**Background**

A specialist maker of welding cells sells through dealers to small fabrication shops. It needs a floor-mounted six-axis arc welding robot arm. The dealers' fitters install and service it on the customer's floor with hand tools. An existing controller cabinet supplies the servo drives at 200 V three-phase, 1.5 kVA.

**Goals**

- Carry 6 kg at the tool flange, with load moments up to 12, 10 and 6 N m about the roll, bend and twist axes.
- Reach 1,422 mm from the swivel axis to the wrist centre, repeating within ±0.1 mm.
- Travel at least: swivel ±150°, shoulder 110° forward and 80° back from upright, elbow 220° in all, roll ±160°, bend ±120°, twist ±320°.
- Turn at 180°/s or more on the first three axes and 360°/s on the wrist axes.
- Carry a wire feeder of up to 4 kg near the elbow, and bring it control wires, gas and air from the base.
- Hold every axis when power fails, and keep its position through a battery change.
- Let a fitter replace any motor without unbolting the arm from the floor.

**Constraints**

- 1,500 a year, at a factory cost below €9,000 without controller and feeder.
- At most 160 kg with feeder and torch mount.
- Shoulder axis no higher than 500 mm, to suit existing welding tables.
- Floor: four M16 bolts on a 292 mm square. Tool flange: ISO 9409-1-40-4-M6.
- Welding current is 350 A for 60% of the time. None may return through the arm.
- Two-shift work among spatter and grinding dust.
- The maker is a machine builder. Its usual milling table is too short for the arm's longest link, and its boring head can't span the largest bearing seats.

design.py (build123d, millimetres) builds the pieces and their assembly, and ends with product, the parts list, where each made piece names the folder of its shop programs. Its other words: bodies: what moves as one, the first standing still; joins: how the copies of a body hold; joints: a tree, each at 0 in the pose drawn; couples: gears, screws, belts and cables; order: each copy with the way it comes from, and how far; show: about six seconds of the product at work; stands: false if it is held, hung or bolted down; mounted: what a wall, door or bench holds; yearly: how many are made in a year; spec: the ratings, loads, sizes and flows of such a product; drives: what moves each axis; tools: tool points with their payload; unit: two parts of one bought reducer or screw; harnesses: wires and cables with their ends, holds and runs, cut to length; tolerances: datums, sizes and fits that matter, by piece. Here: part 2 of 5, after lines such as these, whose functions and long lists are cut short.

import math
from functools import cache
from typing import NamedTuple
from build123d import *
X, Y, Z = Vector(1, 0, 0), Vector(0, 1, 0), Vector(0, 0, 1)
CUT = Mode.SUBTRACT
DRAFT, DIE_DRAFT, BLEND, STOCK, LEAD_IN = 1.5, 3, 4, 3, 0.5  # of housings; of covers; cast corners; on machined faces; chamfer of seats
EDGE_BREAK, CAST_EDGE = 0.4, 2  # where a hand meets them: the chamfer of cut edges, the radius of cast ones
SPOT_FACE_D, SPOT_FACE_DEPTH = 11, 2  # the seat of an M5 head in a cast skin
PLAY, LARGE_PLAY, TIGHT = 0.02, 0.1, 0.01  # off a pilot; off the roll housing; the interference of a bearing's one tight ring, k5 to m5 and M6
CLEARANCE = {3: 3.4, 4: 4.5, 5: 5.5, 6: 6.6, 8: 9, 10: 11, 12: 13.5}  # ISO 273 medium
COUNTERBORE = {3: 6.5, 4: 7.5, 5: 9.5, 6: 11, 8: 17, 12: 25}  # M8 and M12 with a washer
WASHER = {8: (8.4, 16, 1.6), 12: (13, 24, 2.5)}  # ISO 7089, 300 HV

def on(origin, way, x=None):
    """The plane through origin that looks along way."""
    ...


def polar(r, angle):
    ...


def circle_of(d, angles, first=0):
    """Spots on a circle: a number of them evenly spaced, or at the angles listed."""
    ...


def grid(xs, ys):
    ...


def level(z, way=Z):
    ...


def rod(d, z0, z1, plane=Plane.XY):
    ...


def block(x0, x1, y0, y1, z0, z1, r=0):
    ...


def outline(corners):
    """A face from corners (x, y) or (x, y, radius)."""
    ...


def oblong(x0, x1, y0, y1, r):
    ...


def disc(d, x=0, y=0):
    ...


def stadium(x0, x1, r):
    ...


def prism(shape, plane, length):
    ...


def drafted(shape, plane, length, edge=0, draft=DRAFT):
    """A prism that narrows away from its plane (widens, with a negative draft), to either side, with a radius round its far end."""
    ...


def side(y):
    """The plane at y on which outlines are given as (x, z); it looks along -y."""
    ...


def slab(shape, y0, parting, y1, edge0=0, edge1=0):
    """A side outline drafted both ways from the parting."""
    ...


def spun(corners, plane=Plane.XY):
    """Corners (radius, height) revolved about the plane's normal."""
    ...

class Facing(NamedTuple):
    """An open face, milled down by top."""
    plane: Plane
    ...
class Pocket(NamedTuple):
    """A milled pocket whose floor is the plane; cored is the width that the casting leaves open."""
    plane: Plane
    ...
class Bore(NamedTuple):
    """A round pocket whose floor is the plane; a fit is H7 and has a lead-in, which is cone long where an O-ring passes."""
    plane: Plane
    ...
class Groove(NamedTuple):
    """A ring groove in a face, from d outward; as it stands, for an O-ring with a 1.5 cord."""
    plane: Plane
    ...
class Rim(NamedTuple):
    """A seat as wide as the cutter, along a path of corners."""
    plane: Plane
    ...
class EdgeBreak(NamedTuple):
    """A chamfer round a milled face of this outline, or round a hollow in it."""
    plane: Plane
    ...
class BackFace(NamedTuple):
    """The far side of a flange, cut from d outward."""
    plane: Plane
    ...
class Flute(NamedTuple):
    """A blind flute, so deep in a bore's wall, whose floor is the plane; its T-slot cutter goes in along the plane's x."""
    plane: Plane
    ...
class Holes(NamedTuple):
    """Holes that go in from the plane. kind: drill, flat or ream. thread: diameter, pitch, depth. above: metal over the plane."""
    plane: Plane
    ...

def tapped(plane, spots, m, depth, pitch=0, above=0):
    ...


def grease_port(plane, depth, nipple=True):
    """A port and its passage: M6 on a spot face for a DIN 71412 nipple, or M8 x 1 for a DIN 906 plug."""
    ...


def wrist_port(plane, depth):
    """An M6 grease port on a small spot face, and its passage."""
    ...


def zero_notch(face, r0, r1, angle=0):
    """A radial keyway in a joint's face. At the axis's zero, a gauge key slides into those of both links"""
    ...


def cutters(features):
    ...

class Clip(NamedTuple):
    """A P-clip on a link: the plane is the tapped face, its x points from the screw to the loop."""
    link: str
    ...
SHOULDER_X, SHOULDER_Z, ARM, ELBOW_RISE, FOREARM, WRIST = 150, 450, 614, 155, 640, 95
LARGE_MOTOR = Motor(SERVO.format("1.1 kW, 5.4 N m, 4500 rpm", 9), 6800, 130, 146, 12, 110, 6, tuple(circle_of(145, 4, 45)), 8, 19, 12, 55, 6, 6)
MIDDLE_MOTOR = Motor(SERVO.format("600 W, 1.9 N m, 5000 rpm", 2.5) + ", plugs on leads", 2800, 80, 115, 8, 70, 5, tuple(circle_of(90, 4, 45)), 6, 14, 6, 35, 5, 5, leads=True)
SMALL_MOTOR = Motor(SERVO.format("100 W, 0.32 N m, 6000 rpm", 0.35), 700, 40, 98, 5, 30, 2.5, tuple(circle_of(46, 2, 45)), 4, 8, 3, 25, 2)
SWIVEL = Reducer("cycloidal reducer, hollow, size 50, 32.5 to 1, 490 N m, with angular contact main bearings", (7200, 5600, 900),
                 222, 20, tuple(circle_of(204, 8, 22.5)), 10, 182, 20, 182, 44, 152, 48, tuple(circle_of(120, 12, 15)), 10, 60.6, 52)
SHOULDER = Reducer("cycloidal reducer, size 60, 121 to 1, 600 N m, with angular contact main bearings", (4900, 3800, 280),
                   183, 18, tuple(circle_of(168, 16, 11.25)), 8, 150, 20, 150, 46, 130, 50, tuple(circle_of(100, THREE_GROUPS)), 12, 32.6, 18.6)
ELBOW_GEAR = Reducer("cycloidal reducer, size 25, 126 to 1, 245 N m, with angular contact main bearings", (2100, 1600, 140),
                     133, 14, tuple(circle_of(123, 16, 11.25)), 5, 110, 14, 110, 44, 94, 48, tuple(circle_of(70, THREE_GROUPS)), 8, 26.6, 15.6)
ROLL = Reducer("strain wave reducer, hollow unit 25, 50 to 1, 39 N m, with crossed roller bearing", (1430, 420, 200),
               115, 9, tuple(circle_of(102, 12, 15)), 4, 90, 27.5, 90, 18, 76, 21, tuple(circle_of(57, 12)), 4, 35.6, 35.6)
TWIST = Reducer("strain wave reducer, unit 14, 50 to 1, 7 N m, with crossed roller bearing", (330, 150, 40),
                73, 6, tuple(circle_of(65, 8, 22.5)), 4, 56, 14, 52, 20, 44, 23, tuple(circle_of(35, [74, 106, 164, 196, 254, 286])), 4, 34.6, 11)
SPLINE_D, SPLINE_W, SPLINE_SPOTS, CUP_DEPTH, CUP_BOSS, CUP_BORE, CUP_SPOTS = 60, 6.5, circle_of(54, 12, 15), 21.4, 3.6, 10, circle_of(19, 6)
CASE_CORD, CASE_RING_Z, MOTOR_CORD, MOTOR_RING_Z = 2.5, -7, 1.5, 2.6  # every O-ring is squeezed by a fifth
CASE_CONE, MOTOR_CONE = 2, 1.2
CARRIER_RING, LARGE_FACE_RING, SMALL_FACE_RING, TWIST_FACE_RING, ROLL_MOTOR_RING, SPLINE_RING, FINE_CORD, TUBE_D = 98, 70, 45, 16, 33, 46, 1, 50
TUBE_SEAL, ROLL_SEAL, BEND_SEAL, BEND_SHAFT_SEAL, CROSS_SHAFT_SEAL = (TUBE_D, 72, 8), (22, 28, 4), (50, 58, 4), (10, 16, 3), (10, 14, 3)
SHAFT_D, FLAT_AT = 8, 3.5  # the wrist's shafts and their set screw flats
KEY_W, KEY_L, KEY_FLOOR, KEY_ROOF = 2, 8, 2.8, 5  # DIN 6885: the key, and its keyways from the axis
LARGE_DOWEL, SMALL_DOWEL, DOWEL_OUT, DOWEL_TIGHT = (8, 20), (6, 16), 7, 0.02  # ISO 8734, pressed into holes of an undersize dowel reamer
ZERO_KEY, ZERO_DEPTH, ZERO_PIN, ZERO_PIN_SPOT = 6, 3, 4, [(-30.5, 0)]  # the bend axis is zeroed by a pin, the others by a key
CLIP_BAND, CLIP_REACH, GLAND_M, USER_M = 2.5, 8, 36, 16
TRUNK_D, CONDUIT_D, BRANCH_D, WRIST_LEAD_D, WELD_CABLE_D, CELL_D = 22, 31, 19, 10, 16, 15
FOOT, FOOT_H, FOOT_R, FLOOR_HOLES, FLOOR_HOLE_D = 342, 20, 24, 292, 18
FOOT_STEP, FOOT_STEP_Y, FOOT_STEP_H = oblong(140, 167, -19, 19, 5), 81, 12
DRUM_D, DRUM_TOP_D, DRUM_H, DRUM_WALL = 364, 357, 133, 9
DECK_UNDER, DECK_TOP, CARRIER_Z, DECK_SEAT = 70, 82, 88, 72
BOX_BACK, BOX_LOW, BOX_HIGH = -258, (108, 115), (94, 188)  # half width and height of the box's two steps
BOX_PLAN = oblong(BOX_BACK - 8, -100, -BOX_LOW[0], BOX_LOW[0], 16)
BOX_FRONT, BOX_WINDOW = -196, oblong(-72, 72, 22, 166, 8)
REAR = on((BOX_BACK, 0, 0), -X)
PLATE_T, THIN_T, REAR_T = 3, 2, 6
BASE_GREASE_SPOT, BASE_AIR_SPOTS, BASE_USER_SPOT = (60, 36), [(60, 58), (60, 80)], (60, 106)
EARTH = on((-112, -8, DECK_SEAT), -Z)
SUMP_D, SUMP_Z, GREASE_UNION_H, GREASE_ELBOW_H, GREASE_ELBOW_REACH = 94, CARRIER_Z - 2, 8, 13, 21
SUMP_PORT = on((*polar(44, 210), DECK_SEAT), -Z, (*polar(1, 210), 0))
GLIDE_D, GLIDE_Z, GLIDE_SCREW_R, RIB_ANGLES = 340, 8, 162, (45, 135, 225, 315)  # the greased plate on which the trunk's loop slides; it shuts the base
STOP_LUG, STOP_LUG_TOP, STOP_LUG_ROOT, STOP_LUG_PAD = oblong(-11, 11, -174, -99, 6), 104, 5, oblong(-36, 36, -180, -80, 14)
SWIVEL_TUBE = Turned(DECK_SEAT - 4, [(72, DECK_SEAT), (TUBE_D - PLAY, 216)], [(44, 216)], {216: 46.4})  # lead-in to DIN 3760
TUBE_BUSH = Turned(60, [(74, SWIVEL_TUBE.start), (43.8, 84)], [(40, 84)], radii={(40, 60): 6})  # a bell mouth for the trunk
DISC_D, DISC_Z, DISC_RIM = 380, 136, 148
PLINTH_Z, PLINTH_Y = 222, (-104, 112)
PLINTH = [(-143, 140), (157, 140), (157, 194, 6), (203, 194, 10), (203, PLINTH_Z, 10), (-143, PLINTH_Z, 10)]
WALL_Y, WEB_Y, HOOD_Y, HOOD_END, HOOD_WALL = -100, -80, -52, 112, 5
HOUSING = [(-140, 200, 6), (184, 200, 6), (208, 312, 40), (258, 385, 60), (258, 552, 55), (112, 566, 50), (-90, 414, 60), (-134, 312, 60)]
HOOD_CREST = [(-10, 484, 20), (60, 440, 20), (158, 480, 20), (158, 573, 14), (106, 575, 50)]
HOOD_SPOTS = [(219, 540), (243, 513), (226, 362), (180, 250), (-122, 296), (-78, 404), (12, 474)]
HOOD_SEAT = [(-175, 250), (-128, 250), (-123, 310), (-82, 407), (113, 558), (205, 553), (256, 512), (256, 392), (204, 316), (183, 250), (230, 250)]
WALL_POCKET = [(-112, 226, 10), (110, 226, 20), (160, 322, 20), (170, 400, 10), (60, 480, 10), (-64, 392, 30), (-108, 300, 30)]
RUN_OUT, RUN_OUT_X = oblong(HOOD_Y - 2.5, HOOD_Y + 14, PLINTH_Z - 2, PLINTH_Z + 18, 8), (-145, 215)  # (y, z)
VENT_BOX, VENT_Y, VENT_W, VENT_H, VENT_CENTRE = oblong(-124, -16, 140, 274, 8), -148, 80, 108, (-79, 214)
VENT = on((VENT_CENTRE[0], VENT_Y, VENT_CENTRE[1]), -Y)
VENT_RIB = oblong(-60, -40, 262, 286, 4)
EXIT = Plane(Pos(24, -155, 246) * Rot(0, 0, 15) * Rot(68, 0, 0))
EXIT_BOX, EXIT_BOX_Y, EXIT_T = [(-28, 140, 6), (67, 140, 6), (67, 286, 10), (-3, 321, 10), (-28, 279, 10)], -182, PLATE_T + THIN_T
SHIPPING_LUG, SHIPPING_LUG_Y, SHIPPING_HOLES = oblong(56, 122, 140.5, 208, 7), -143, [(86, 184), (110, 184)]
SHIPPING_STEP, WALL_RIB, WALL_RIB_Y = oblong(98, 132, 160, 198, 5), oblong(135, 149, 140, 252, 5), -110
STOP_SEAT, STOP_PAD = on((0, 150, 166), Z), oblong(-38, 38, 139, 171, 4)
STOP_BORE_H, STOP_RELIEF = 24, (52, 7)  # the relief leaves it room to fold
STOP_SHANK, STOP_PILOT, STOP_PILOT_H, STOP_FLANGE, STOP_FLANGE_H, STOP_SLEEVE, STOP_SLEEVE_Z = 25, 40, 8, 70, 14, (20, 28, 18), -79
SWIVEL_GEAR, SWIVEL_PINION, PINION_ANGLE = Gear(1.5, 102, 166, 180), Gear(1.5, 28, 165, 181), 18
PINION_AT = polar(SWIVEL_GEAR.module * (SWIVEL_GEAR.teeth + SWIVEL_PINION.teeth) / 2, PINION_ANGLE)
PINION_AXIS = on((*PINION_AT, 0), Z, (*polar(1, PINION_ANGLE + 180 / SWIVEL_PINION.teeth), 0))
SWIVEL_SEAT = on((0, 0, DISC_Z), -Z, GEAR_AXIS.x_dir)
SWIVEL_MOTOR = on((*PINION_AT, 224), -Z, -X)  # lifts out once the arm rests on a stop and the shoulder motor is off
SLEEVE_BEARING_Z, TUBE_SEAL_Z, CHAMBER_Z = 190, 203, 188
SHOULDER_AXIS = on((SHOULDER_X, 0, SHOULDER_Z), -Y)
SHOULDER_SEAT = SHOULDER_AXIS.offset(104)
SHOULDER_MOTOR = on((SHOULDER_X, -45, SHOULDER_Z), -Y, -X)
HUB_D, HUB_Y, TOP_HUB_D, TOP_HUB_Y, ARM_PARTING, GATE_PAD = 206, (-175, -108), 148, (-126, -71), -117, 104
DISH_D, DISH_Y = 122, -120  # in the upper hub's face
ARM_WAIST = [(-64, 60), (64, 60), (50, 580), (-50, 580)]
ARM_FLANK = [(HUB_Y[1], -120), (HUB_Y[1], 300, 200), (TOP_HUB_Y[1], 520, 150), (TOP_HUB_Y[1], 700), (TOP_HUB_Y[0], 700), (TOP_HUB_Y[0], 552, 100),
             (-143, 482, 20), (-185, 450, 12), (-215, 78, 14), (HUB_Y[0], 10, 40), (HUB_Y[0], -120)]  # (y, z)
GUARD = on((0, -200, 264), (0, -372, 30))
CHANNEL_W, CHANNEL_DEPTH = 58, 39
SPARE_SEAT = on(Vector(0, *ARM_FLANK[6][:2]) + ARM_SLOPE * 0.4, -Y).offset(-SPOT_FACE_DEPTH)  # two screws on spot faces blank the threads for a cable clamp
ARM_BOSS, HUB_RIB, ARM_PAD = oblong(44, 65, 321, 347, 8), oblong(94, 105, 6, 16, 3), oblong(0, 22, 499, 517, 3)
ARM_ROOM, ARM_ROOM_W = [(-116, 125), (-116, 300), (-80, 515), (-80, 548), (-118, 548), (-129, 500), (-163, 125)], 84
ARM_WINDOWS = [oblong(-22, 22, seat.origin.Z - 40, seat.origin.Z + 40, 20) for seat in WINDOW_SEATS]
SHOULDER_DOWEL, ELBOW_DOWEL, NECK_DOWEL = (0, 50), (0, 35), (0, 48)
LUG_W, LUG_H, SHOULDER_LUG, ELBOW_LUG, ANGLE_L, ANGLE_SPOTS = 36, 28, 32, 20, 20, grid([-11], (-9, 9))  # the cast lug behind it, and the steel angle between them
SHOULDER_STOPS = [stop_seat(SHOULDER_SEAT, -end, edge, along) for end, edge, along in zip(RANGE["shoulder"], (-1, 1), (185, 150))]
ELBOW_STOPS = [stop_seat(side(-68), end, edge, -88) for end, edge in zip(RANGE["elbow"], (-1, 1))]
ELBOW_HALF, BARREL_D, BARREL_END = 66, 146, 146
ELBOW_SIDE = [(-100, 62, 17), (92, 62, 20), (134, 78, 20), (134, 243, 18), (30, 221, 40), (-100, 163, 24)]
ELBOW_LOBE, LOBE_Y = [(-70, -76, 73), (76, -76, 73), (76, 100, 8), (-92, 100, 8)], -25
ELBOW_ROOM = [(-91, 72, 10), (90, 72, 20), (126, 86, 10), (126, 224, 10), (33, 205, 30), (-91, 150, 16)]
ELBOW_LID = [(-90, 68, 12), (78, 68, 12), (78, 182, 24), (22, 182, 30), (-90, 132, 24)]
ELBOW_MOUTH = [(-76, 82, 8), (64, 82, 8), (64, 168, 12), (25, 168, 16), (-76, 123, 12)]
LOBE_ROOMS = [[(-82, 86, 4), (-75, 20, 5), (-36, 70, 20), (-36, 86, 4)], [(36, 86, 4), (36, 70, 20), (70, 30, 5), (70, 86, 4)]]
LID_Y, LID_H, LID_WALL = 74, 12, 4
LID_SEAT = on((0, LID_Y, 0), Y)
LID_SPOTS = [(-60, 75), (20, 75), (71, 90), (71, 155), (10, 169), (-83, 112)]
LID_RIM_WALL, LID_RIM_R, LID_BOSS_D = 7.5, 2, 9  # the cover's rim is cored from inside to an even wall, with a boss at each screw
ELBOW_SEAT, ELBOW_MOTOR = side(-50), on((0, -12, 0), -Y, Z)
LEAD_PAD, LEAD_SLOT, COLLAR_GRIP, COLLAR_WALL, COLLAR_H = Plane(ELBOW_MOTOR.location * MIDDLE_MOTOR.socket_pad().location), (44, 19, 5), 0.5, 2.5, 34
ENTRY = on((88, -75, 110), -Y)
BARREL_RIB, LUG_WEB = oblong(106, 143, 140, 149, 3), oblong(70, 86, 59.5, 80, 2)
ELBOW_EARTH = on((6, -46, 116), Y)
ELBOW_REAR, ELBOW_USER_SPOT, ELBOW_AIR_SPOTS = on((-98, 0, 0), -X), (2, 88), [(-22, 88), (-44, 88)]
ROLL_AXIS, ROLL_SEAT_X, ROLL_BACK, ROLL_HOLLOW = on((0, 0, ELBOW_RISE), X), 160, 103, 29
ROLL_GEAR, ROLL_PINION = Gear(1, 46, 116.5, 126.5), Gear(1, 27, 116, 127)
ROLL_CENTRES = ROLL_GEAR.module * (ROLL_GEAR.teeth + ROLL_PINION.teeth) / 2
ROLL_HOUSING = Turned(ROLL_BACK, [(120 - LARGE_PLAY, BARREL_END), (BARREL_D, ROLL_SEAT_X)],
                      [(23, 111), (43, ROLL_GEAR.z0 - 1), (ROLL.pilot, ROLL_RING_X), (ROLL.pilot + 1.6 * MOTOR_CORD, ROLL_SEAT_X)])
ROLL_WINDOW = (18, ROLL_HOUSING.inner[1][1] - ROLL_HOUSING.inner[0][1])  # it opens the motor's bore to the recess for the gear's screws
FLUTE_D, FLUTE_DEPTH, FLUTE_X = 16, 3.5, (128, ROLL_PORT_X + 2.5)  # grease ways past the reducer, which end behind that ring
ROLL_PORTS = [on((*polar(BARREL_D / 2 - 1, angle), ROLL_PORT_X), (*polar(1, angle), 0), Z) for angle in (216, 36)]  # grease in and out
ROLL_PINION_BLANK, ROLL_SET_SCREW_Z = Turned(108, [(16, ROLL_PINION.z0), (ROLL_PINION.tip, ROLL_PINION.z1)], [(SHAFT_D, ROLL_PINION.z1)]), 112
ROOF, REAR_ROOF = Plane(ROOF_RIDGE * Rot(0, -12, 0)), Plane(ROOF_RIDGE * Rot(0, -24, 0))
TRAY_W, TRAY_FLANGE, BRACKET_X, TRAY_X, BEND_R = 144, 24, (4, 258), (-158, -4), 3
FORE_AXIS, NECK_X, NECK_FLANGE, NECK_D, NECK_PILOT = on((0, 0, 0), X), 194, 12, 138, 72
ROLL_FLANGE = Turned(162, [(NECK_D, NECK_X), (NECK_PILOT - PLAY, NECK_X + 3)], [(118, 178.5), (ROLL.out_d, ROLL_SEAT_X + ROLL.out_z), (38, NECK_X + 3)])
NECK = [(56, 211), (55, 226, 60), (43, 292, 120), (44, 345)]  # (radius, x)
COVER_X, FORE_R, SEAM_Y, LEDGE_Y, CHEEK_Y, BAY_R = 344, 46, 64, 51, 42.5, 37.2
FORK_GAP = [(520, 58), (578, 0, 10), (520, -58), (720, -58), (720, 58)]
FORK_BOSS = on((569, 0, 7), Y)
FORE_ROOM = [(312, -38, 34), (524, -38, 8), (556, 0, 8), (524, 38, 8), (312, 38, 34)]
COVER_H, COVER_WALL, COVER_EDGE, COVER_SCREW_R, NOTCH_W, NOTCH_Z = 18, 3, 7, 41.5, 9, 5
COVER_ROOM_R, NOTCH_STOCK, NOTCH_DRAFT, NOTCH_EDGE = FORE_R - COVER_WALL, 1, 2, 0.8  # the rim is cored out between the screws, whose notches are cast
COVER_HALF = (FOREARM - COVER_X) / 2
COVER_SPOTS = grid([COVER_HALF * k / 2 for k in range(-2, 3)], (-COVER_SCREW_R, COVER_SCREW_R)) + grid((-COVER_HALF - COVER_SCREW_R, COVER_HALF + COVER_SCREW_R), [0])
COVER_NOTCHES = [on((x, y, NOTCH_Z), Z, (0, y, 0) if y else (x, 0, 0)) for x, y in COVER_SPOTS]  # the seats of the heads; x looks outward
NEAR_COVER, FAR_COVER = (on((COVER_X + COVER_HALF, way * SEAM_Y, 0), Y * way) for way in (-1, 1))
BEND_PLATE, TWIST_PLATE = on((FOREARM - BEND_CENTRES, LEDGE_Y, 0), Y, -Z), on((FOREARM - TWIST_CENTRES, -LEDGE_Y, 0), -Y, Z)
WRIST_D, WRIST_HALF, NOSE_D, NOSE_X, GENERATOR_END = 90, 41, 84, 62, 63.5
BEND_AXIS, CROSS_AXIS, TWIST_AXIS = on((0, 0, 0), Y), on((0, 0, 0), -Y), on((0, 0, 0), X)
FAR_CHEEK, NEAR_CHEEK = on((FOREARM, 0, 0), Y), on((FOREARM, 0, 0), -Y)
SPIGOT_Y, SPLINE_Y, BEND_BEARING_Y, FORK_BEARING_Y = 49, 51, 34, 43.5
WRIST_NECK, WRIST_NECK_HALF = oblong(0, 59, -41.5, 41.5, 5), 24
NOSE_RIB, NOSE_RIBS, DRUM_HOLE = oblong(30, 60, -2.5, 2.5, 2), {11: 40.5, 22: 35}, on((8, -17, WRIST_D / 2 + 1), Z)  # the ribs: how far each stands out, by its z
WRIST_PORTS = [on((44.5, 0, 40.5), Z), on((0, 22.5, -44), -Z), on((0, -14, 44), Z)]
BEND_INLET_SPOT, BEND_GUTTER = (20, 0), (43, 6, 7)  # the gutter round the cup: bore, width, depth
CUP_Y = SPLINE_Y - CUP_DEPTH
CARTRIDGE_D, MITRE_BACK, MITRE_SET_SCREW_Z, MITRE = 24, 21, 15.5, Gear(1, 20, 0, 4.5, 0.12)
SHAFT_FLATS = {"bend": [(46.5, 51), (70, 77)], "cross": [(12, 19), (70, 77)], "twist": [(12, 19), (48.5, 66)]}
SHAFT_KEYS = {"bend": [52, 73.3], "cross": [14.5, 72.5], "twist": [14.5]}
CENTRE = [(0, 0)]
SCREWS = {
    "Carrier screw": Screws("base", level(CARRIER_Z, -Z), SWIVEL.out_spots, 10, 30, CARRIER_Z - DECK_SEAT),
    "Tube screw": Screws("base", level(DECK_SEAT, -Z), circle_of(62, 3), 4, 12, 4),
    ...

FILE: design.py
CLIPS = {
    "Base": Clip("base", on((-130, 67, DECK_SEAT), -Z, (*polar(1, -50), 0)), TRUNK_D, 30),
    "Battery": Clip("base", on((BOX_BACK, 38, 134), X, Z), CELL_D),
    "Turret": Clip("turret", on((TRUNK_D / 2 + CLIP_REACH, WEB_Y - 2, 403), Y, -X), TRUNK_D, 50),
    "Branch": Clip("turret", on((-66, WEB_Y - 2, 340), Y), BRANCH_D, 15),
    "Lower conduit": Clip("lower arm", Plane(GUARD.location * Pos(18, -95, -CHANNEL_DEPTH) * Rot(0, 0, 180)), CONDUIT_D),
    "Upper conduit": Clip("lower arm", Plane(GUARD.location * Pos(18, 150, -CHANNEL_DEPTH) * Rot(0, 0, 180)), CONDUIT_D),
    "Elbow": Clip("elbow housing", on((-18, -46, ELBOW_RISE - 16), Y, Z), WRIST_LEAD_D, 40),
    "Forearm": Clip("forearm", on((346, -44.5, -13), Y, Z), WRIST_LEAD_D, 35),
}
GREASE_INLETS = {"turret": Plane(REAR.location * Pos(*BASE_GREASE_SPOT, REAR_T + GREASE_UNION_H)), "shoulder": side(HUB_Y[0] + 2), "elbow": on((0, DISH_Y + 2, ARM), -Y)}
GREASE_OUTLETS = {"turret": on((-142, 20, 174), -X), "shoulder": on((257, -70, SHOULDER_Z), X), "elbow": on((0, -33, -75), -Z)}


# ---------------------------------------------------------------- castings: skin, cored room, machining


def stop_lug(seat, length, root):
    return drafted(oblong(-length - 1, STOCK, -LUG_W / 2 - 1, LUG_W / 2 + 1, 5), seat.offset(-root), root + LUG_H + 2, 1.5)


def stop_cuts(seat, length):
    """The lug's top, its face, and a rebate for the angle's bend."""
    floor = lambda x, z: Plane(seat.location * Pos(x, 0, z))
    return [Pocket(floor(1 - length / 2, LUG_H), length + 12, LUG_W + 10, 8.5, STOCK), Pocket(floor(9, 0), 18, LUG_W + 20, 8.5, LUG_H),
            Pocket(floor(9 - BEND_R, LUG_H - BEND_R), 18, LUG_W + 20, 8.5, BEND_R)]


def washer_sinks(name, face):
    """Counterbores from the face at y, down to the washers."""
    s = SCREWS[name]
    top = s.plane.origin.Y - face
    return Holes(s.plane.offset(top), s.spots, COUNTERBORE[s.m], top - s.grip + WASHER[s.m][2], "flat")


def dowel_slot(centre, way, spot, dowel, radial=Z):
    """The pilot centres the link, so its dowel lies in a radial slot and only clocks it"""
    width, depth = dowel[0] + PLAY, DOWEL_OUT + 1
    return Pocket(on(Vector(centre) + radial * spot[1] - way * depth, way, radial), width + 2, width, width / 2, depth)


def dowel_seat(centre, way, spot, dowel):
    """The reamed hole into which a dowel is pressed"""
    return Holes(on(Vector(centre) + Z * spot[1], way), CENTRE, dowel[0] - DOWEL_TIGHT, dowel[1] - DOWEL_OUT + 1.5, "ream")


@cache
def base_skin():
    bottom, back = level(-STOCK), BOX_PLAN[0][0]
    with BuildPart() as skin:
        add(drafted(oblong(-FOOT / 2, FOOT / 2, -FOOT / 2, FOOT / 2, FOOT_R), bottom, FOOT_H + STOCK, 3))
        add(spun([(0, -STOCK), (DRUM_D / 2, -STOCK), (DRUM_TOP_D / 2, DRUM_H + STOCK), (0, DRUM_H + STOCK)]))
        fillet(skin.edges(Select.NEW), BLEND)
        add(drafted(BOX_PLAN, bottom, BOX_LOW[1] + STOCK, 6))  # connector box
        fillet(skin.edges(Select.NEW), BLEND)
        add(drafted(oblong(back - 0.5, BOX_FRONT, -BOX_HIGH[0], BOX_HIGH[0], 12), bottom, BOX_HIGH[1] + STOCK, 5))
        fillet(skin.edges(Select.NEW), BLEND)
        add([drafted(FOOT_STEP, on((0, way * FOOT_STEP_Y, FOOT_H), Z), FOOT_STEP_H, 2) for way in (-1, 1)])
        add(drafted(disc(DRUM_D - 2 * DRUM_WALL - 4), level(DRUM_H + STOCK), DECK_TOP - DRUM_H - STOCK, 6), mode=CUT)  # well for the reducer
        add(drafted(disc(176), level(DECK_TOP), CARRIER_Z + 3 + STOCK - DECK_TOP))
        add(drafted(STOP_LUG, level(DECK_TOP), STOP_LUG_TOP - DECK_TOP, 2))
        fillet(skin.edges(Select.NEW), STOP_LUG_ROOT)
    return skin.part


@cache
def base_room():
    with BuildPart() as room:
        add(drafted(disc(DRUM_D - 2 * DRUM_WALL), level(-STOCK), DECK_UNDER + STOCK, 8))
        for angle in RIB_ANGLES:  # ribs under the deck, each with a boss for the glide plate
            add(Rot(0, 0, angle) * prism([(88, DECK_UNDER + 1), (180, 10), (180, DECK_UNDER + 1)], side(4), 8), mode=CUT)
            add(Rot(0, 0, angle) * prism(stadium(GLIDE_SCREW_R, 180, 7), level(GLIDE_Z - STOCK), 22), mode=CUT)
        add(drafted(STOP_LUG_PAD, level(DECK_UNDER), -8, 5), mode=CUT)
        add(block(BOX_BACK + 14, -110, -84, 84, 8, DECK_UNDER - 2, 6))
        add(block(BOX_BACK + 14, -184, -96, 96, 9, BOX_LOW[1] - 9, 6))
        add(block(BOX_BACK + 14, BOX_FRONT - 13, -81, 81, 20, BOX_HIGH[1] - 9, 6))
        add([prism(BOX_WINDOW, REAR.offset(-24), 36), block(BOX_BACK - 12, BOX_BACK, -120, 120, -10, 200)])  # the core also forms the plate's seat
    return room.part


def sole():
    """The outline on which the base stands."""
    with BuildSketch() as sketch:
        RectangleRounded(FOOT, FOOT, FOOT_R)
        Circle(DRUM_D / 2)
        fillet([v for v in sketch.vertices() if 1 < min(abs(v.X), abs(v.Y)) < BOX_LOW[0]], BLEND)
        add(outline(BOX_PLAN))
        fillet([v for v in sketch.vertices() if math.isclose(v.X, -FOOT / 2) and math.isclose(abs(v.Y), BOX_LOW[0])], BLEND)
        split(bisect_by=REAR, keep=Keep.BOTTOM)
        fillet(sketch.vertices().group_by(Axis.X)[0], BLEND)
    return sketch.face()


FLOOR_SPOTS = grid((-FLOOR_HOLES / 2, FLOOR_HOLES / 2), (-FLOOR_HOLES / 2, FLOOR_HOLES / 2))
BASE_CUTS = [
    Facing(on((-45, 0, 0), -Z), 460, 370), Bore(level(DECK_SEAT, -Z), 146, STOCK), *CLIPS["Base"].cuts(), SCREWS["Tube screw"].taps(),
    Bore(level(DECK_SEAT + 1.36 * CASE_CORD, -Z), TUBE_D + 1.6 * CASE_CORD, 1.36 * CASE_CORD),  # for the tube's O-ring
    Holes(EARTH.offset(STOCK), CENTRE, 20, STOCK, "flat"), SCREWS["Earth screw"].taps(through=DECK_TOP - DECK_SEAT),  # left bare of paint
    Holes(level(0, -Z), grid([155], (-116, 116)), 12, FOOT_H + 3, "ream"),  # dowels to the floor
    Bore(level(GLIDE_Z, -Z), GLIDE_D + 2, STOCK + 1, 2 * GLIDE_SCREW_R - 16), SCREWS["Glide plate screw with thread lock"].taps(), SCREWS["Bush screw with thread lock"].taps(),
    tapped(SUMP_PORT, CENTRE, 6, 8)._replace(depth=CARRIER_Z - DECK_SEAT),
    Bore(level(DRUM_H), DRUM_D + 4, STOCK + 1, 336), Bore(level(CARRIER_Z + 3), 182, STOCK + 1), Bore(level(CARRIER_Z), SWIVEL.out_d, 3, fit=True),
    Bore(level(SUMP_Z), SUMP_D, CARRIER_Z - SUMP_Z), Bore(level(DECK_SEAT - 1), TUBE_D, SUMP_Z - DECK_SEAT + 1, fit=True), Holes(level(CARRIER_Z), SWIVEL.out_spots, CLEARANCE[10], 17),
    Holes(level(FOOT_H), FLOOR_SPOTS, 32, 2, "flat"), Holes(level(FOOT_H - 2), FLOOR_SPOTS, FLOOR_HOLE_D, FOOT_H - 1.5, "flat"), zero_notch(level(DRUM_H), 170, DRUM_D / 2),
    EdgeBreak(level(0, -Z), sole()), EdgeBreak(level(DRUM_H), disc(DRUM_TOP_D)),
]
BASE_HOLES = [Holes(level(DECK_TOP), circle_of(270, 8, 22.5), 6, DECK_TOP - DECK_UNDER + 1),  # they hold it on the mill and drain the well
              SCREWS["Connector plate screw"].taps(), SCREWS["Box screw with thread lock"].taps()]


def make_base():
    with BuildPart() as base:
        add(base_skin())
        add(base_room(), mode=CUT)
        for feature in BASE_CUTS + BASE_HOLES:
            add(feature.solids(), mode=CUT)
    return base.part


@cache
def turret_skin():
    wall = side(WALL_Y + 4)
    with BuildPart() as skin:
        add(spun([(0, DISC_Z - STOCK), (DISC_D / 2, DISC_Z - STOCK), (DISC_D / 2, DISC_RIM, 4), (100, DISC_RIM + 8), (0, DISC_RIM + 8)]))
        add(slab(PLINTH, PLINTH_Y[0], 0, PLINTH_Y[1], 4, 4))
        fillet(skin.edges(Select.NEW), BLEND)
        add(drafted(STOP_PAD, side(PLINTH_Y[1] - 2), PLINTH_Y[1] - 2 - STOP_SEAT.origin.Y - STOP_FLANGE / 2, 2))
        fillet(skin.edges(Select.NEW), 3)
        add(drafted(HOUSING, side(HOOD_Y + STOCK), HOOD_Y + STOCK - WALL_Y, 4))
        add(drafted(disc(HUB_D - 2), SHOULDER_AXIS.offset(96), 8 + STOCK))  # seat of the shoulder reducer
        fillet(skin.edges(Select.NEW), BLEND)
        add([stop_lug(seat, SHOULDER_LUG, 8) for seat in SHOULDER_STOPS])
        fillet(skin.edges(Select.NEW), BLEND)
        add(drafted(VENT_BOX, wall, wall.origin.Y - VENT_Y + STOCK, 3))
        add(drafted(EXIT_BOX, wall, wall.origin.Y - EXIT_BOX_Y, 3).split(EXIT, Keep.BOTTOM))
        add(drafted(SHIPPING_LUG, wall, wall.origin.Y - SHIPPING_LUG_Y, 4))
        fillet(skin.edges(Select.NEW), BLEND)
        add([drafted(VENT_RIB, wall, 42, 2), drafted(WALL_RIB, wall, wall.origin.Y - WALL_RIB_Y, 3)])
        add(drafted(SHIPPING_STEP, side(SHIPPING_LUG_Y - 1), -5, 2), mode=CUT)
        add(drafted(HOOD_CREST, side(HOOD_Y + STOCK), 14, 5))  # shuts the end of the hood's crest
        add(drafted(oblong(-29, 29, -42, 42, 8), VENT.offset(STOCK), -44, 4, 3), mode=CUT)
    return skin.part


@cache
def turret_casting():
    """The skin with what the cores shape: the side under the hood, and the gear chamber"""
    with BuildPart() as casting:
        add(turret_skin())
        add(drafted(WALL_POCKET, side(HOOD_Y + STOCK), HOOD_Y + STOCK - WEB_Y, 5), mode=CUT)
        add(drafted(disc(188), SHOULDER_AXIS.offset(-WEB_Y), WEB_Y - HOOD_Y - STOCK))
        add(drafted(disc(170), SHOULDER_AXIS.offset(-HOOD_Y), HOOD_Y - SHOULDER_MOTOR.origin.Y - STOCK))
        add(drafted(oblong(-66, 66, -66, 66, 12), on((*PINION_AT, 214), Z), 10 + STOCK))  # pad of the swivel motor
        add(block(-130, -50, -44, 98, 200, 240, 8), mode=CUT)
        add(spun([(0, 120), (88, 120), (88, 156, 2), (84, 160, 2), (83, CHAMBER_Z, 5), (32, CHAMBER_Z, 2), (32, 207, 2), (27, 210), (27, 240), (0, 240)]), mode=CUT)
        add(spun([(0, 153), (27, 153, 4), (30, 213), (51, 221), (51, 240), (0, 240)], PINION_AXIS), mode=CUT)
        for x0, x1, y0, y1 in ((-132, -60, -93, -35), (-132, -60, 40, 101), (60, 146, -93, -35), (60, 146, 68, 101), (-17, 56, -168, -100)):
            add(block(x0, x1, y0, y1, 120, 190, 6) - rod(240, 110, 200), mode=CUT)  # lightening pockets
        add(prism(RUN_OUT, Plane.YZ.offset(RUN_OUT_X[0]), RUN_OUT_X[1] - RUN_OUT_X[0]), mode=CUT)
        add(block(-104, -54, -112, -70, 229, 254, 5), mode=CUT)  # air way to the vent
        add(block(-12, 48, -122, -40, 212, 282, 10), mode=CUT)  # cable way
        add([rod(49, -52, 10, EXIT), spun([(0, 30), (42, 30), (42, 86), (71, 86, 3), (71, 110), (0, 110)], SHOULDER_AXIS)], mode=CUT)
    return casting.part


TURRET_CUTS = [
    Facing(level(DISC_Z, -Z), 390, 390), Bore(SWIVEL_SEAT.offset(-21), SWIVEL.pilot, 21, 170, True, CASE_CONE), Bore(level(SLEEVE_BEARING_Z, -Z), 92, STOCK, 58),
    Bore(level(SLEEVE_BEARING_Z + 10.2, -Z), 78, 10.2, 58, True), Bore(level(TUBE_SEAL_Z + 8, -Z), 72, 10.8, 48, True),
    SCREWS["Swivel case screw"].taps(), zero_notch(level(DISC_Z, -Z), 170, DISC_D / 2 + 1),
    Bore(on((0, STOP_SEAT.origin.Y, DISC_Z + STOP_RELIEF[1]), -Z), *STOP_RELIEF),
    Pocket(Plane(STOP_SEAT.location * Pos(0, 9)), 100, STOP_FLANGE + 20, 11, 2 * STOCK),
    Bore(STOP_SEAT.offset(-STOP_BORE_H), STOP_PILOT, STOP_BORE_H, fit=True), SCREWS["Swivel stop screw"].taps(),
    Facing(on(SWIVEL_MOTOR.origin, Z), 134, 134), Bore(on(SWIVEL_MOTOR.origin, Z).offset(-7), LARGE_MOTOR.pilot, 7, 56, True, MOTOR_CONE),
    SCREWS["Swivel motor screw"].taps(),
    Bore(SHOULDER_SEAT, HUB_D + 2, STOCK + 1, 140), Bore(SHOULDER_SEAT.offset(-21), SHOULDER.pilot, 21, 80, True, CASE_CONE), Bore(SHOULDER_SEAT.offset(-63), 92, 42, 80),
    *[cut for seat in SHOULDER_STOPS for cut in stop_cuts(seat, SHOULDER_LUG)], zero_notch(SHOULDER_SEAT, 95, HUB_D / 2 + 2),
    Pocket(VENT.shift_origin(VENT.origin + Z * 5), 100, 124, 11, STOCK + 1, 50),
    SCREWS["Shoulder case screw"].taps(), SCREWS["Shoulder stop screw"].taps(), SCREWS["Vent screw with thread lock"].taps(),
    SCREWS["Hood screw"].sinks(8), SCREWS["Hood screw"].holes()._replace(depth=48), tapped(side(SHIPPING_LUG_Y), SHIPPING_HOLES, 8, 16),
    Bore(on(SHOULDER_MOTOR.origin, Y), 174, STOCK + 1, 60), Bore(on(SHOULDER_MOTOR.origin, Y).offset(-7), LARGE_MOTOR.pilot, 7, 60, True, MOTOR_CONE),
    Rim(on((0, HOOD_Y, 0), Y), [(x, -z) for x, z in HOOD_SEAT], 40, STOCK + 1), SCREWS["Shoulder motor screw"].taps(), *CLIPS["Branch"].cuts(),
    *CLIPS["Turret"].cuts(), EdgeBreak(level(DISC_Z, -Z), disc(DISC_D)), EdgeBreak(SHOULDER_SEAT, disc(HUB_D - 2.4)),
]

TURRET_HOLES = [SCREWS["Exit plate screw"].taps(), *grease_port(GREASE_OUTLETS["turret"], 64, False), *grease_port(GREASE_OUTLETS["shoulder"], 64, False)]


def make_turret():
    with BuildPart() as turret:
        add(turret_casting())
        add(cutters(TURRET_CUTS + TURRET_HOLES), mode=CUT)
    return turret.part


HOOD_SIDE = [(-143, 150, 30), (173, 150, 30), *HOUSING[2:]]


@cache
def hood_body(wall=0):
    rim, depth = side(HOOD_Y - STOCK), HOOD_END - HOOD_Y + STOCK - wall
    inset = lambda corners: Face(outline(corners).outer_wire().offset_2d(-wall)) if wall else corners
    with BuildPart() as body:
        add(drafted(inset(HOOD_SIDE), rim, -depth, 22 - wall))
        add(drafted(inset(HOOD_CREST), rim, 12 - depth, 9 - wall))
        fillet(body.edges(Select.NEW), BLEND)
    return body.part


def hood_boss(x, z):
    """A lug on the rim, from its screw to the nearest wall"""
    _, wall, _ = outline(HOOD_SIDE).outer_wire().distance_to_with_closest_points((x, z))
    return drafted(stadium(0, 25, 7.5), on((x, HOOD_Y - STOCK, z), Y, (wall.X - x, 0, wall.Y - z)), 22, 2) & hood_body(2)


@cache
def hood_casting():
    with BuildPart() as hood:
        add(hood_body())
        add(hood_body(HOOD_WALL), mode=CUT)
        add([hood_boss(*spot) for spot in HOOD_SPOTS])
        split(bisect_by=level(PLINTH_Z + 2))  # open toward the plinth
    return hood.part


HOOD_CUTS = [Facing(on((59, HOOD_Y, 398), -Y), 410, 364), SCREWS["Hood screw"].taps()]


def make_shoulder_hood():
    with BuildPart() as hood:
        add(hood_casting())
        add(cutters(HOOD_CUTS), mode=CUT)
    return hood.part


@cache
def arm_skin():
    with BuildSketch() as profile:
        add(Rot(0, 0, 90) * disc(HUB_D))
        add(Pos(0, ARM) * Rot(0, 0, -90) * disc(TOP_HUB_D))
        Polygon(*ARM_WAIST, align=None)
        fillet(profile.vertices().filter_by_position(Axis.Y, 61, 100), 70)
        fillet(profile.vertices().filter_by_position(Axis.Y, 540, 579), 90)
    with BuildPart() as skin:
        add(slab(profile.face(), -230, ARM_PARTING, -60))
        add(prism(ARM_FLANK, Plane.YZ.offset(-120), 240), mode=Mode.INTERSECT)
        flanks = [f for f in skin.faces() if abs(f.normal_at().Y) > 0.2]
        fillet([e for f in flanks for e in f.edges() if sum(e in g.edges() for g in flanks) == 1], 6)
        add(slab(oblong(-17, 17, -GATE_PAD, -95, 2), ARM_PARTING - 20, ARM_PARTING, ARM_PARTING + 2))  # pad for the gate
        add(spun([(0, 0), (84, 0, 8), (88, 50), (0, 50)], side(HUB_Y[0] + 0.5)), mode=CUT)  # the hub's face
        add(spun([(0, 0), (DISH_D / 2 - 4, 0, 5), (DISH_D / 2 + 4, 12), (0, 12)], on((0, DISH_Y, ARM), -Y)), mode=CUT)
        add([slab(ARM_BOSS, ARM_PARTING - 8, ARM_PARTING, -106, 3, 3), slab(HUB_RIB, -166, ARM_PARTING, -113, 1, 1)])
        add(drafted(oblong(-CHANNEL_W / 2 - 1, CHANNEL_W / 2 + 1, -215, 260, 8), GUARD.offset(1), -CHANNEL_DEPTH - 1, 3, 2), mode=CUT)
        add(drafted(ARM_PAD, side(TOP_HUB_Y[0]), 16, 1))
        add(spun([(0, -1), (91, -1), (90, 23, 3), (76, 23, 3), (75, 40, 3), (0, 40)], side(HUB_Y[1])), mode=CUT)
        add(spun([(0, -1), (55, -1), (54, 21, 3), (0, 21)], on((0, TOP_HUB_Y[1], ARM), -Y)), mode=CUT)
    return skin.part


@cache
def arm_room():
    with BuildPart() as room:
        add(prism(ARM_ROOM, Plane.YZ.offset(-ARM_ROOM_W / 2), ARM_ROOM_W))
        fillet(room.edges(), 8)
        add([rod(18, -16, 0, CLIPS[name].plane) for name in ("Lower conduit", "Upper conduit")], mode=CUT)
        add([drafted(window, side(ARM_PARTING - 3), -70) for window in ARM_WINDOWS])
    return room.part


ARM_CUTS = [
    Bore(on((0, -134, 0), Y), 188, 27, 140), Bore(on((0, -151, 0), Y), 158, 17, 140), Bore(on((0, -151, 0), Y), 146, STOCK + 1), Bore(on((0, -154, 0), Y), SHOULDER.out_d, 3, fit=True),
    Bore(on((0, -95, ARM), Y), 116, 25, 98), Bore(on((0, -95, ARM), Y), 104, STOCK + 1), Bore(on((0, -98, ARM), Y), ELBOW_GEAR.out_d, 3, fit=True),
    dowel_seat((0, -154, 0), Y, SHOULDER_DOWEL, LARGE_DOWEL), dowel_seat((0, -98, ARM), Y, ELBOW_DOWEL, SMALL_DOWEL),
    zero_notch(on((0, HUB_Y[1], 0), Y), 93, HUB_D / 2), zero_notch(on((0, TOP_HUB_Y[1], ARM), Y), 57, TOP_HUB_D / 2, -90),
    washer_sinks("Shoulder output screw", HUB_Y[0]), SCREWS["Shoulder output screw"].holes(), washer_sinks("Elbow output screw", DISH_Y - 1), SCREWS["Elbow output screw"].holes(),
    *grease_port(GREASE_INLETS["shoulder"], 20), *grease_port(GREASE_INLETS["elbow"], 21),
    Holes(SPARE_SEAT.offset(2 * SPOT_FACE_DEPTH), SCREWS["Blanking screw with thread lock"].spots, SPOT_FACE_D, 2 * SPOT_FACE_DEPTH, "flat"),
    SCREWS["Blanking screw with thread lock"].taps(through=9),
]
ARM_TOOLING = Holes(side(-180), grid((-13, 13), (188, 222, 385, 428)), 6, 55)  # holes that hold it on the mill, under the guard
ARM_HOLES = [ARM_TOOLING, SCREWS["Guard screw with thread lock"].taps(), *CLIPS["Lower conduit"].cuts(0), *CLIPS["Upper conduit"].cuts(0),
             *[SCREWS[f"{window} window screw with thread lock"].taps(through=9) for window in ("Lower", "Upper")]]


def make_lower_arm():
    with BuildPart() as arm:
        add(arm_skin())
        add(arm_room(), mode=CUT)
        add(cutters(ARM_CUTS + ARM_HOLES), mode=CUT)
    return arm.part


@cache
def elbow_skin():
    lobe = drafted(ELBOW_LOBE, side(LOBE_Y), ELBOW_HALF + LOBE_Y, 4)  # round the reducer
    with BuildPart() as skin:
        add(slab(ELBOW_SIDE, -ELBOW_HALF, 0, ELBOW_HALF, 14, 6))
        add(lobe.fillet(CAST_EDGE, lobe.faces().sort_by(Axis.Y)[-1].edges()))
        add(drafted(disc(107), side(LOBE_Y), LOBE_Y - ELBOW_MOTOR.origin.Y - STOCK, 2 * STOCK))  # pad of the motor
        add(spun([(0, 70), (58, 70), (BARREL_D / 2, 104, 30), (BARREL_D / 2, BARREL_END + STOCK), (0, BARREL_END + STOCK)], on(ROLL_AXIS.origin, X, Z)))
        fillet(skin.edges(Select.NEW), BLEND)
        add(drafted(ELBOW_LID, side(50), 50 - LID_Y - STOCK))
        fillet(skin.edges(Select.NEW), BLEND)
        add(drafted(disc(52), ENTRY.offset(-25), 25 + STOCK, 3))
        fillet(skin.edges(Select.NEW), BLEND)
        add([stop_lug(seat, ELBOW_LUG, root) for seat, root in zip(ELBOW_STOPS, (8, LOBE_Y - ELBOW_STOPS[1].origin.Y))])
        add(drafted(LUG_WEB, side(LOBE_Y - 1), ELBOW_HALF + LOBE_Y - 2))  # ties the lower lug to the lobe
        add(drafted(BARREL_RIB, side(-62), 14, 2))
    return skin.part


def lid_rim_relief():
    with BuildSketch(mode=Mode.PRIVATE) as relief:
        add(outline(ELBOW_LID))
        offset(amount=-LID_RIM_WALL)
        with Locations(*LID_SPOTS):
            Circle(LID_BOSS_D / 2, mode=CUT)
        fillet([corner for corner in relief.vertices() if any(math.isclose(math.dist(tuple(corner)[:2], spot), LID_BOSS_D / 2, abs_tol=0.01) for spot in LID_SPOTS)], BLEND)
    return drafted(relief.face(), side(50), 50 - LID_Y + LID_RIM_WALL, LID_RIM_R)


@cache
def elbow_room():
    with BuildPart() as room:
        add(slab(ELBOW_ROOM, -56, 0, 58.5, 7, 5))
        add(spun([(0, 0), (32, 0), (32, 37), (53, 37, 2), (53, 53), (66, 53, 2), (66, 70), (0, 70)], side(0)))
        add([drafted(corner, side(-33), 22, 3) for corner in LOBE_ROOMS])
        add(Pocket(LEAD_PAD.offset(13), *LEAD_SLOT, 24).solids())
        add(drafted(ELBOW_MOUTH, side(46), 46 - LID_Y - STOCK))
        add(lid_rim_relief())
        add(spun([(0, 84), (50, 84), (63, 102, 5), (63, 127, 3), (57, 130), (57, BARREL_END + STOCK), (0, BARREL_END + STOCK)], on(ROLL_AXIS.origin, X, Z)))
        add([rod(16, -14, 0, CLIPS["Elbow"].plane), rod(16, -14, 0, ELBOW_EARTH)], mode=CUT)  # bosses
    return room.part


def narrowed(corners, height):
    """A side outline as it lies on the cover's seat, after so much height of draft."""
    return Face(outline([(x, -z, r) for x, z, r in corners]).outer_wire().offset_2d(-height * math.tan(math.radians(DRAFT))))


ELBOW_CUTS = [
    Facing(on((-6, LID_Y, 125), Y), 176, 122), Bore(on(ELBOW_MOTOR.origin, Y), 110, STOCK + 1, 54),
    Bore(on(ELBOW_MOTOR.origin, Y).offset(-6), MIDDLE_MOTOR.pilot, 6, 54, True, MOTOR_CONE), SCREWS["Elbow cover screw"].taps(),
    Bore(ELBOW_SEAT, 137, 17, 100), Bore(ELBOW_SEAT.offset(-15), ELBOW_GEAR.pilot, 15, 54, True, CASE_CONE), SCREWS["Elbow case screw"].taps(),
    *[cut for seat in ELBOW_STOPS for cut in stop_cuts(seat, ELBOW_LUG)], SCREWS["Elbow stop screw"].taps(), zero_notch(side(-ELBOW_HALF), 68, 92, 90),
    Bore(ENTRY, 54, STOCK + 1), tapped(ENTRY, CENTRE, GLAND_M, 14, 1.5)._replace(kind="flat", depth=26),
    Bore(ROLL_AXIS.offset(BARREL_END), BARREL_D + 26, STOCK + 1, 100), Bore(ROLL_AXIS.offset(126), 120, 20, 110, True), SCREWS["Roll housing screw"].taps(),
    Holes(ELBOW_REAR.offset(3), [ELBOW_USER_SPOT], 24, 3, "flat"), Holes(ELBOW_REAR.offset(3), ELBOW_AIR_SPOTS, 18, 3, "flat"),
    tapped(ELBOW_REAR, [ELBOW_USER_SPOT], USER_M, 11, 1.5), tapped(ELBOW_REAR, ELBOW_AIR_SPOTS, 12, 10, 1),
    Facing(Plane(ROOF.location * Pos(48, 0)), 130, 140), SCREWS["Bracket screw with thread lock"].taps(through=16), Facing(Plane(REAR_ROOF.location * Pos(-68, 0)), 160, 140), SCREWS["Tray screw with thread lock"].taps(through=16),
    EdgeBreak(LID_SEAT, narrowed(ELBOW_LID, LID_Y - 50)), EdgeBreak(LID_SEAT, narrowed(ELBOW_MOUTH, LID_Y - 46), hollow=True),
    EdgeBreak(side(-ELBOW_HALF), disc(137), hollow=True), EdgeBreak(ENTRY, disc(50.8)), EdgeBreak(ROLL_AXIS.offset(BARREL_END), disc(BARREL_D)),
]
ELBOW_TOOLING = Holes(ELBOW_SEAT.offset(STOCK), circle_of(123, [22.5, -22.5, -67.5, -112.5, -157.5, 157.5]), 5.5, 45)  # holes that hold it on the mill
ELBOW_HOLES = [SCREWS["Elbow motor screw"].taps(), *CLIPS["Elbow"].cuts(0), SCREWS["Elbow earth screw"].taps(), *grease_port(GREASE_OUTLETS["elbow"], 48, False)]


def make_elbow_housing():
    with BuildPart() as housing:
        add(elbow_skin())
        add(elbow_room(), mode=CUT)
        add(cutters([*ELBOW_CUTS, ELBOW_TOOLING, *ELBOW_HOLES]), mode=CUT)
    return housing.part


def elbow_cover_skin():
    return drafted(ELBOW_LID, side(LID_Y - STOCK), -LID_H - STOCK, 3, DIE_DRAFT)


@cache
def elbow_cover_casting():
    with BuildPart() as cover:
        add(elbow_cover_skin())
        add(drafted(ELBOW_MOUTH, side(LID_Y - STOCK), LID_WALL - LID_H - STOCK, 4, DIE_DRAFT), mode=CUT)
    return cover.part


ELBOW_COVER_CUTS = [Facing(on((-6, LID_Y, 125), -Y), 176, 122), Holes(side(LID_Y), LID_SPOTS, CLEARANCE[4], 8), SCREWS["Elbow cover screw"].sinks(4.5)]


def make_elbow_cover():
    with BuildPart() as cover:
        add(elbow_cover_casting())
        add(cutters(ELBOW_COVER_CUTS), mode=CUT)
    return cover.part


@cache
def forearm_skin():
    edge = SEAM_Y + STOCK
    with BuildPart() as skin:
        add(slab(stadium(COVER_X, FOREARM, FORE_R + 1.7), -edge, 0, edge))
        add(spun([(0, NECK_X - STOCK), (NECK_D / 2, NECK_X - STOCK), (NECK_D / 2, NECK_X + NECK_FLANGE + 2), *NECK, (0, NECK[-1][1])], on((0, 0, 0), X, Z)))
        fillet(skin.edges(Select.NEW), BLEND)
        for way in (-1, 1):  # bays for the belts
            add(drafted(stadium(COVER_X, FOREARM, BAY_R - 2), side(way * edge), way * (SEAM_Y - LEDGE_Y), 3, 3), mode=CUT)
    return skin.part


def forearm_windows():
    """Cored openings at both ends of each motor"""
    return [slab(oblong(plate.origin.X - 22, plate.origin.X + 22, -29, 29, 8), -SEAM_Y - 15, 0, SEAM_Y + 15) for plate in (BEND_PLATE, TWIST_PLATE)]


@cache
def forearm_room():
    with BuildPart() as room:
        add(prism(FORE_ROOM, side(CHEEK_Y), 2 * CHEEK_Y))
        fillet(room.faces().filter_by(Axis.Y).edges(), 4)
        add(spun([(0, NECK_X - STOCK), (33, NECK_X - STOCK), (33, 206, 3), (48, 214, 6), (47, 228, 30), (35, 292, 60), (35, 350), (0, 350)], on((0, 0, 0), X, Z)))
        add(forearm_windows())
    return room.part


def fork_gap():
    return prism(FORK_GAP, side(CHEEK_Y), 2 * CHEEK_Y) - spun([(0, 29), (7, 29, 3), (7, CHEEK_Y), (0, CHEEK_Y)], FORK_BOSS)


def cheek_cuts(cover, cover_screws, plate_screws):
    way, ledge = cover.z_dir, cover.offset(LEDGE_Y - SEAM_Y)
    windows = [Pocket(on((plate.origin.X, way.Y * (CHEEK_Y - 1), 0), way), 49, 64, 7, LEDGE_Y - CHEEK_Y + 1) for plate in (BEND_PLATE, TWIST_PLATE)]
    return [Facing(cover, 2 * COVER_HALF + 100, 100), Pocket(ledge, 2 * (COVER_HALF + BAY_R), 2 * BAY_R, BAY_R, SEAM_Y - LEDGE_Y), *windows,
            SCREWS[cover_screws].taps(), SCREWS[plate_screws].taps(through=LEDGE_Y - CHEEK_Y), EdgeBreak(cover, stadium(-COVER_HALF, COVER_HALF, FORE_R))]


FOREARM_CUTS = [
    *cheek_cuts(FAR_COVER, "Far cover screw", "Bend plate screw with thread lock"), Pocket(on((347, CHEEK_Y - 1, 0), Y), 42, 60, 12, LEDGE_Y - CHEEK_Y + 1), *CLIPS["Forearm"].cuts(),
    Bore(FAR_CHEEK.offset(SPIGOT_Y), 2 * BAY_R - 0.2, LEDGE_Y - SPIGOT_Y), Bore(FAR_CHEEK.offset(CHEEK_Y - 1), 60, SPIGOT_Y - CHEEK_Y + 1, fit=True),
    SCREWS["Spigot screw"].taps(through=SPIGOT_Y - CHEEK_Y),
    *cheek_cuts(NEAR_COVER, "Near cover screw", "Twist plate screw with thread lock"), Bore(NEAR_CHEEK.offset(CHEEK_Y - 1), 52, LEDGE_Y - CHEEK_Y + 1, fit=True),
    SCREWS["Retainer screw"].taps(through=LEDGE_Y - CHEEK_Y), Holes(NEAR_CHEEK.offset(LEDGE_Y), ZERO_PIN_SPOT, ZERO_PIN, LEDGE_Y - CHEEK_Y + 2, "ream"),
    Facing(on((NECK_X, 0, 0), -X), 144, 144), Bore(on((NECK_X + 5, 0, 0), -X), NECK_PILOT, 5, 62, True), dowel_slot((NECK_X, 0, 0), -X, NECK_DOWEL, SMALL_DOWEL),
    BackFace(on((NECK_X + NECK_FLANGE, 0, 0), -X), 113, NECK_D + 4, 6), Holes(on((NECK_X, 0, 0), -X), SCREWS["Neck screw"].spots, CLEARANCE[5], NECK_FLANGE + 1),
    EdgeBreak(on((NECK_X, 0, 0), -X), disc(NECK_D)),
]


def make_forearm():
    with BuildPart() as forearm:
        add(forearm_skin())
        add([forearm_room(), fork_gap()], mode=CUT)
        add(cutters(FOREARM_CUTS), mode=CUT)
    return forearm.part


@cache
def forearm_cover_skin():
    with BuildPart() as skin:
        add(drafted(stadium(-COVER_HALF, COVER_HALF, FORE_R + 0.2), level(-2), COVER_H + 2, COVER_EDGE, DIE_DRAFT))
        add([drafted(stadium(0, NOTCH_W, NOTCH_W / 2 - 0.05), notch.offset(NOTCH_STOCK), COVER_H, draft=-NOTCH_DRAFT) for notch in COVER_NOTCHES], mode=CUT)
        fillet(skin.edges(Select.NEW).filter_by_position(Axis.Z, NOTCH_Z + 2 * NOTCH_STOCK, COVER_H + 1), NOTCH_EDGE)
    return skin.part


@cache
def forearm_cover_casting():
    roof = COVER_H - COVER_WALL
    with BuildPart() as room:
        add(drafted(stadium(-COVER_HALF, COVER_HALF, COVER_ROOM_R), level(-2), roof + 2, draft=DIE_DRAFT))
        boss = stadium(0, NOTCH_W, NOTCH_W / 2 + COVER_WALL)  # the wall goes round each notch
        add([drafted(boss, notch.offset(-NOTCH_Z - 2), roof + 2, draft=-DIE_DRAFT) for notch in COVER_NOTCHES], mode=CUT)
        fillet([e for e in room.edges(Select.NEW) if e.bounding_box().size.Z > roof], BLEND + 1)
        fillet(room.faces().sort_by(Axis.Z)[-1].edges(), COVER_WALL + 0.5)
    with BuildPart() as cover:
        add(forearm_cover_skin())
        add(room.part, mode=CUT)
    return cover.part


FOREARM_COVER_CUTS = [
    Facing(level(0, -Z), 2 * COVER_HALF + 100, 100, 3), Holes(level(0, -Z), COVER_SPOTS, CLEARANCE[4], 6),
    EdgeBreak(level(0, -Z), stadium(-COVER_HALF, COVER_HALF, FORE_R + 0.1)),
    *[Pocket(Plane(notch.location * Pos(3, 0)), NOTCH_W + 6, NOTCH_W, NOTCH_W / 2, STOCK + 1) for notch in COVER_NOTCHES],
]


def make_forearm_cover():
    with BuildPart() as cover:
        add(forearm_cover_casting())
        add(cutters(FOREARM_COVER_CUTS), mode=CUT)
    return cover.part


@cache
def wrist_skin():
    half = WRIST_HALF + 2
    with BuildPart() as skin:
        add(slab(disc(WRIST_D + 1), -half, 0, half, 4, 4))
        add(slab(WRIST_NECK, -WRIST_NECK_HALF, 0, WRIST_NECK_HALF, 4, 4))
        add(spun([(0, 0), (38, 0), (39, 44, 20), (NOSE_D / 2 - 1.5, 52, 5), (NOSE_D / 2 - 1.5, NOSE_X + 2), (0, NOSE_X + 2)], on((0, 0, 0), X, Z)))
        add([Pos(0, 0, way * z) * slab(NOSE_RIB, -y, 0, y, 1, 1) for z, y in NOSE_RIBS.items() for way in (-1, 1)])
    return skin.part


@cache
def wrist_room():
    with BuildPart() as room:
        add(spun([(0, -13), (28, -13, 8), (28, 29, 8), (9, 29), (9, WRIST_HALF + 2), (0, WRIST_HALF + 2)], on((0, 0, 0), -Y, -X)))
        add(spun([(0, 0), (9, 0), (9, 43), (25, 43, 3), (25, NOSE_X + 2), (0, NOSE_X + 2)], TWIST_AXIS))
    return room.part


WRIST_CUTS = [
    Facing(BEND_AXIS.offset(WRIST_HALF), 96, 96, 3), Bore(BEND_AXIS.offset(BEND_BEARING_Y), 65 - TIGHT, WRIST_HALF - BEND_BEARING_Y, fit=True),
    Bore(BEND_AXIS.offset(CUP_Y), BEND_SEAL[1], BEND_BEARING_Y - CUP_Y, fit=True), Bore(BEND_AXIS.offset(CUP_Y - 4), CUP_BORE, 4, fit=True), SCREWS["Cup screw with thread lock"].taps(),
    Holes(BEND_AXIS.offset(CUP_Y - 4), CENTRE, 5, 14), Groove(BEND_AXIS.offset(CUP_Y), *BEND_GUTTER),  # grease ways
    Facing(CROSS_AXIS.offset(WRIST_HALF), 96, 96, 3), Bore(CROSS_AXIS.offset(27), CARTRIDGE_D, WRIST_HALF - 27, fit=True, cone=MOTOR_CONE), SCREWS["Trunnion screw"].taps(),
    Holes(CROSS_AXIS.offset(WRIST_HALF), ZERO_PIN_SPOT, ZERO_PIN, 7, "ream"),
    Facing(TWIST_AXIS.offset(NOSE_X), 90, 90, 3), Bore(TWIST_AXIS.offset(41), TWIST.pilot, NOSE_X - 41, fit=True, cone=CASE_CONE), Bore(TWIST_AXIS.offset(20), CARTRIDGE_D, 21, fit=True),
    SCREWS["Sleeve screw"].taps(), SCREWS["Nose screw"].taps(), Holes(TWIST_AXIS.offset(41), [(0, -24)], 5, 30),
    *[cut for port, depth in zip(WRIST_PORTS, (14, 21, 18)) for cut in wrist_port(port, depth)], Holes(DRUM_HOLE, CENTRE, 3, 6),
]


def make_wrist_body():
    with BuildPart() as body:
        add(wrist_skin())
        add(wrist_room(), mode=CUT)
        add(cutters(WRIST_CUTS), mode=CUT)
    return body.part


# ---------------------------------------------------------------- turned pieces and gears


def turned(blank, cuts=()):
    with BuildPart() as piece:
        revolve(blank.section(), Axis.Z)
        if cuts:
            add(cutters(cuts), mode=CUT)
    return piece.part


def half_tooth(gear, r, teeth):
    """Half the angle, in degrees, that an involute tooth of 20 degrees covers at radius r."""
    pitch_r = gear.module * teeth / 2
    involute = lambda radius: math.tan(a := math.acos(min(pitch_r * math.cos(math.radians(20)) / radius, 1))) - a
    return math.degrees((math.pi * gear.module / 2 - gear.backlash) / (2 * pitch_r) + involute(pitch_r) - involute(r))


def toothed(blank, gear, cuts=()):
    radii = [gear.module * (gear.teeth / 2 + h) for h in (-1.25, -0.75, 0.1, 1.05)]
    flank = [polar(r, half_tooth(gear, r, gear.teeth) - 180 / gear.teeth) for r in radii]
    other = [(x, -y) for x, y in flank]
    with BuildSketch() as gap:
        with BuildLine():
            Polyline(flank[1], flank[0], other[0], other[1])
            ThreePointArc(*flank[1:])
            ThreePointArc(*other[1:])
            Polyline(flank[3], (radii[3] + 1, 0), other[3])
        make_face()
    with BuildPart() as wheel:
        revolve(blank.section(), Axis.Z)
        with PolarLocations(0, gear.teeth, 180 / gear.teeth):
            add(prism(gap.face(), level(gear.z0), gear.z1 - gear.z0), mode=CUT)
        if cuts:
            add(cutters(cuts), mode=CUT)
    return wheel.part


def key_seat(z):
    return on((0, KEY_FLOOR, z), Y, Z)


def hub_seats(name):
    """For each hub a flat for its set screw and, a quarter turn on, the keyway that drives it."""
    return ([Pocket(on((FLAT_AT, 0, (z0 + z1) / 2), X), 14, z1 - z0, 2.2, 1) for z0, z1 in SHAFT_FLATS[name]]
            + [Pocket(key_seat(z), KEY_L, KEY_W, KEY_W / 2, SHAFT_D / 2 - KEY_FLOOR) for z in SHAFT_KEYS[name]])


def hub_keyway(z0, z1):
    return block(-KEY_W / 2, KEY_W / 2, 0, KEY_ROOF, z0, z1)


SWIVEL_TUBE_CUTS = [Holes(level(SWIVEL_TUBE.start, -Z), SCREWS["Tube screw"].spots + SCREWS["Bush screw with thread lock"].spots, CLEARANCE[4], 4.5)]
TUBE_BUSH_CUTS = [SCREWS["Bush screw with thread lock"].sinks(4.5), Holes(level(TUBE_BUSH.start, -Z), SCREWS["Tube screw"].spots, COUNTERBORE[4], 8.5, "flat"),
                  SCREWS["Bush screw with thread lock"].holes()._replace(depth=4)]
STOP_PIN_CUTS = [SCREWS["Swivel stop screw"].holes(Plane.XY)]
SWIVEL_GEAR_CUTS = [SCREWS["Swivel gear screw with thread lock"].holes(level(SWIVEL_GEAR.z0))]
ROLL_MOTOR_SEAT = on((ROLL_CENTRES, 0, ROLL_BACK), -Z, -X)
ROLL_HOUSING_CUTS = [SCREWS["Roll housing screw"].sinks(5.5, level(BARREL_END)), SCREWS["Roll housing screw"].holes(level(BARREL_END)), SCREWS["Roll case screw"].taps(level(ROLL_SEAT_X)),
                     *[Flute(on(port.z_dir * ((ROLL.pilot - FLUTE_D) / 2 + FLUTE_DEPTH) + Z * FLUTE_X[0], Z, port.z_dir), FLUTE_D, FLUTE_DEPTH, FLUTE_X[1] - FLUTE_X[0]) for port in ROLL_PORTS],
                     Bore(on((ROLL_CENTRES - SMALL_MOTOR.pilot / 2, 0, ROLL_HOUSING.inner[0][1]), Z), *ROLL_WINDOW),
                     Groove(ROLL_MOTOR_SEAT, ROLL_MOTOR_RING), zero_notch(level(ROLL_SEAT_X), 62, BARREL_D / 2 + 1),
                     Bore(ROLL_MOTOR_SEAT.offset(-27), SMALL_MOTOR.pilot, 27, fit=True), SCREWS["Roll motor screw"].taps(ROLL_MOTOR_SEAT)]
ROLL_HOUSING_PORTS = [cut for port in ROLL_PORTS for cut in wrist_port(port, 26)]
ROLL_GEAR_CUTS = [SCREWS["Roll gear screw with thread lock"].holes(level(ROLL_GEAR.z1, -Z))]
ROLL_PINION_CUTS = [tapped(on((8, 0, ROLL_SET_SCREW_Z), X), CENTRE, 3, 5.5)]
ROLL_OUTPUT = level(ROLL_SEAT_X + ROLL.out_z)
ROLL_FLANGE_CUTS = [SCREWS["Roll output screw"].sinks(6, ROLL_OUTPUT), SCREWS["Roll output screw"].holes(ROLL_OUTPUT), SCREWS["Neck screw"].taps(level(NECK_X)),
                    Holes(level(NECK_X), [NECK_DOWEL], SMALL_DOWEL[0] - DOWEL_TIGHT, SMALL_DOWEL[1] - DOWEL_OUT + 1.5, "ream"), zero_notch(level(ROLL_FLANGE.start, -Z), 58, NECK_D / 2 + 1)]
BEND_SPIGOT_CUTS = [SCREWS["Spigot screw"].holes(level(SPIGOT_Y)), SCREWS["Spline screw"].taps(level(SPLINE_Y))]
BEND_HUB_CUTS = [SCREWS["Cup screw with thread lock"].holes(level(CUP_Y))._replace(depth=6.5)]
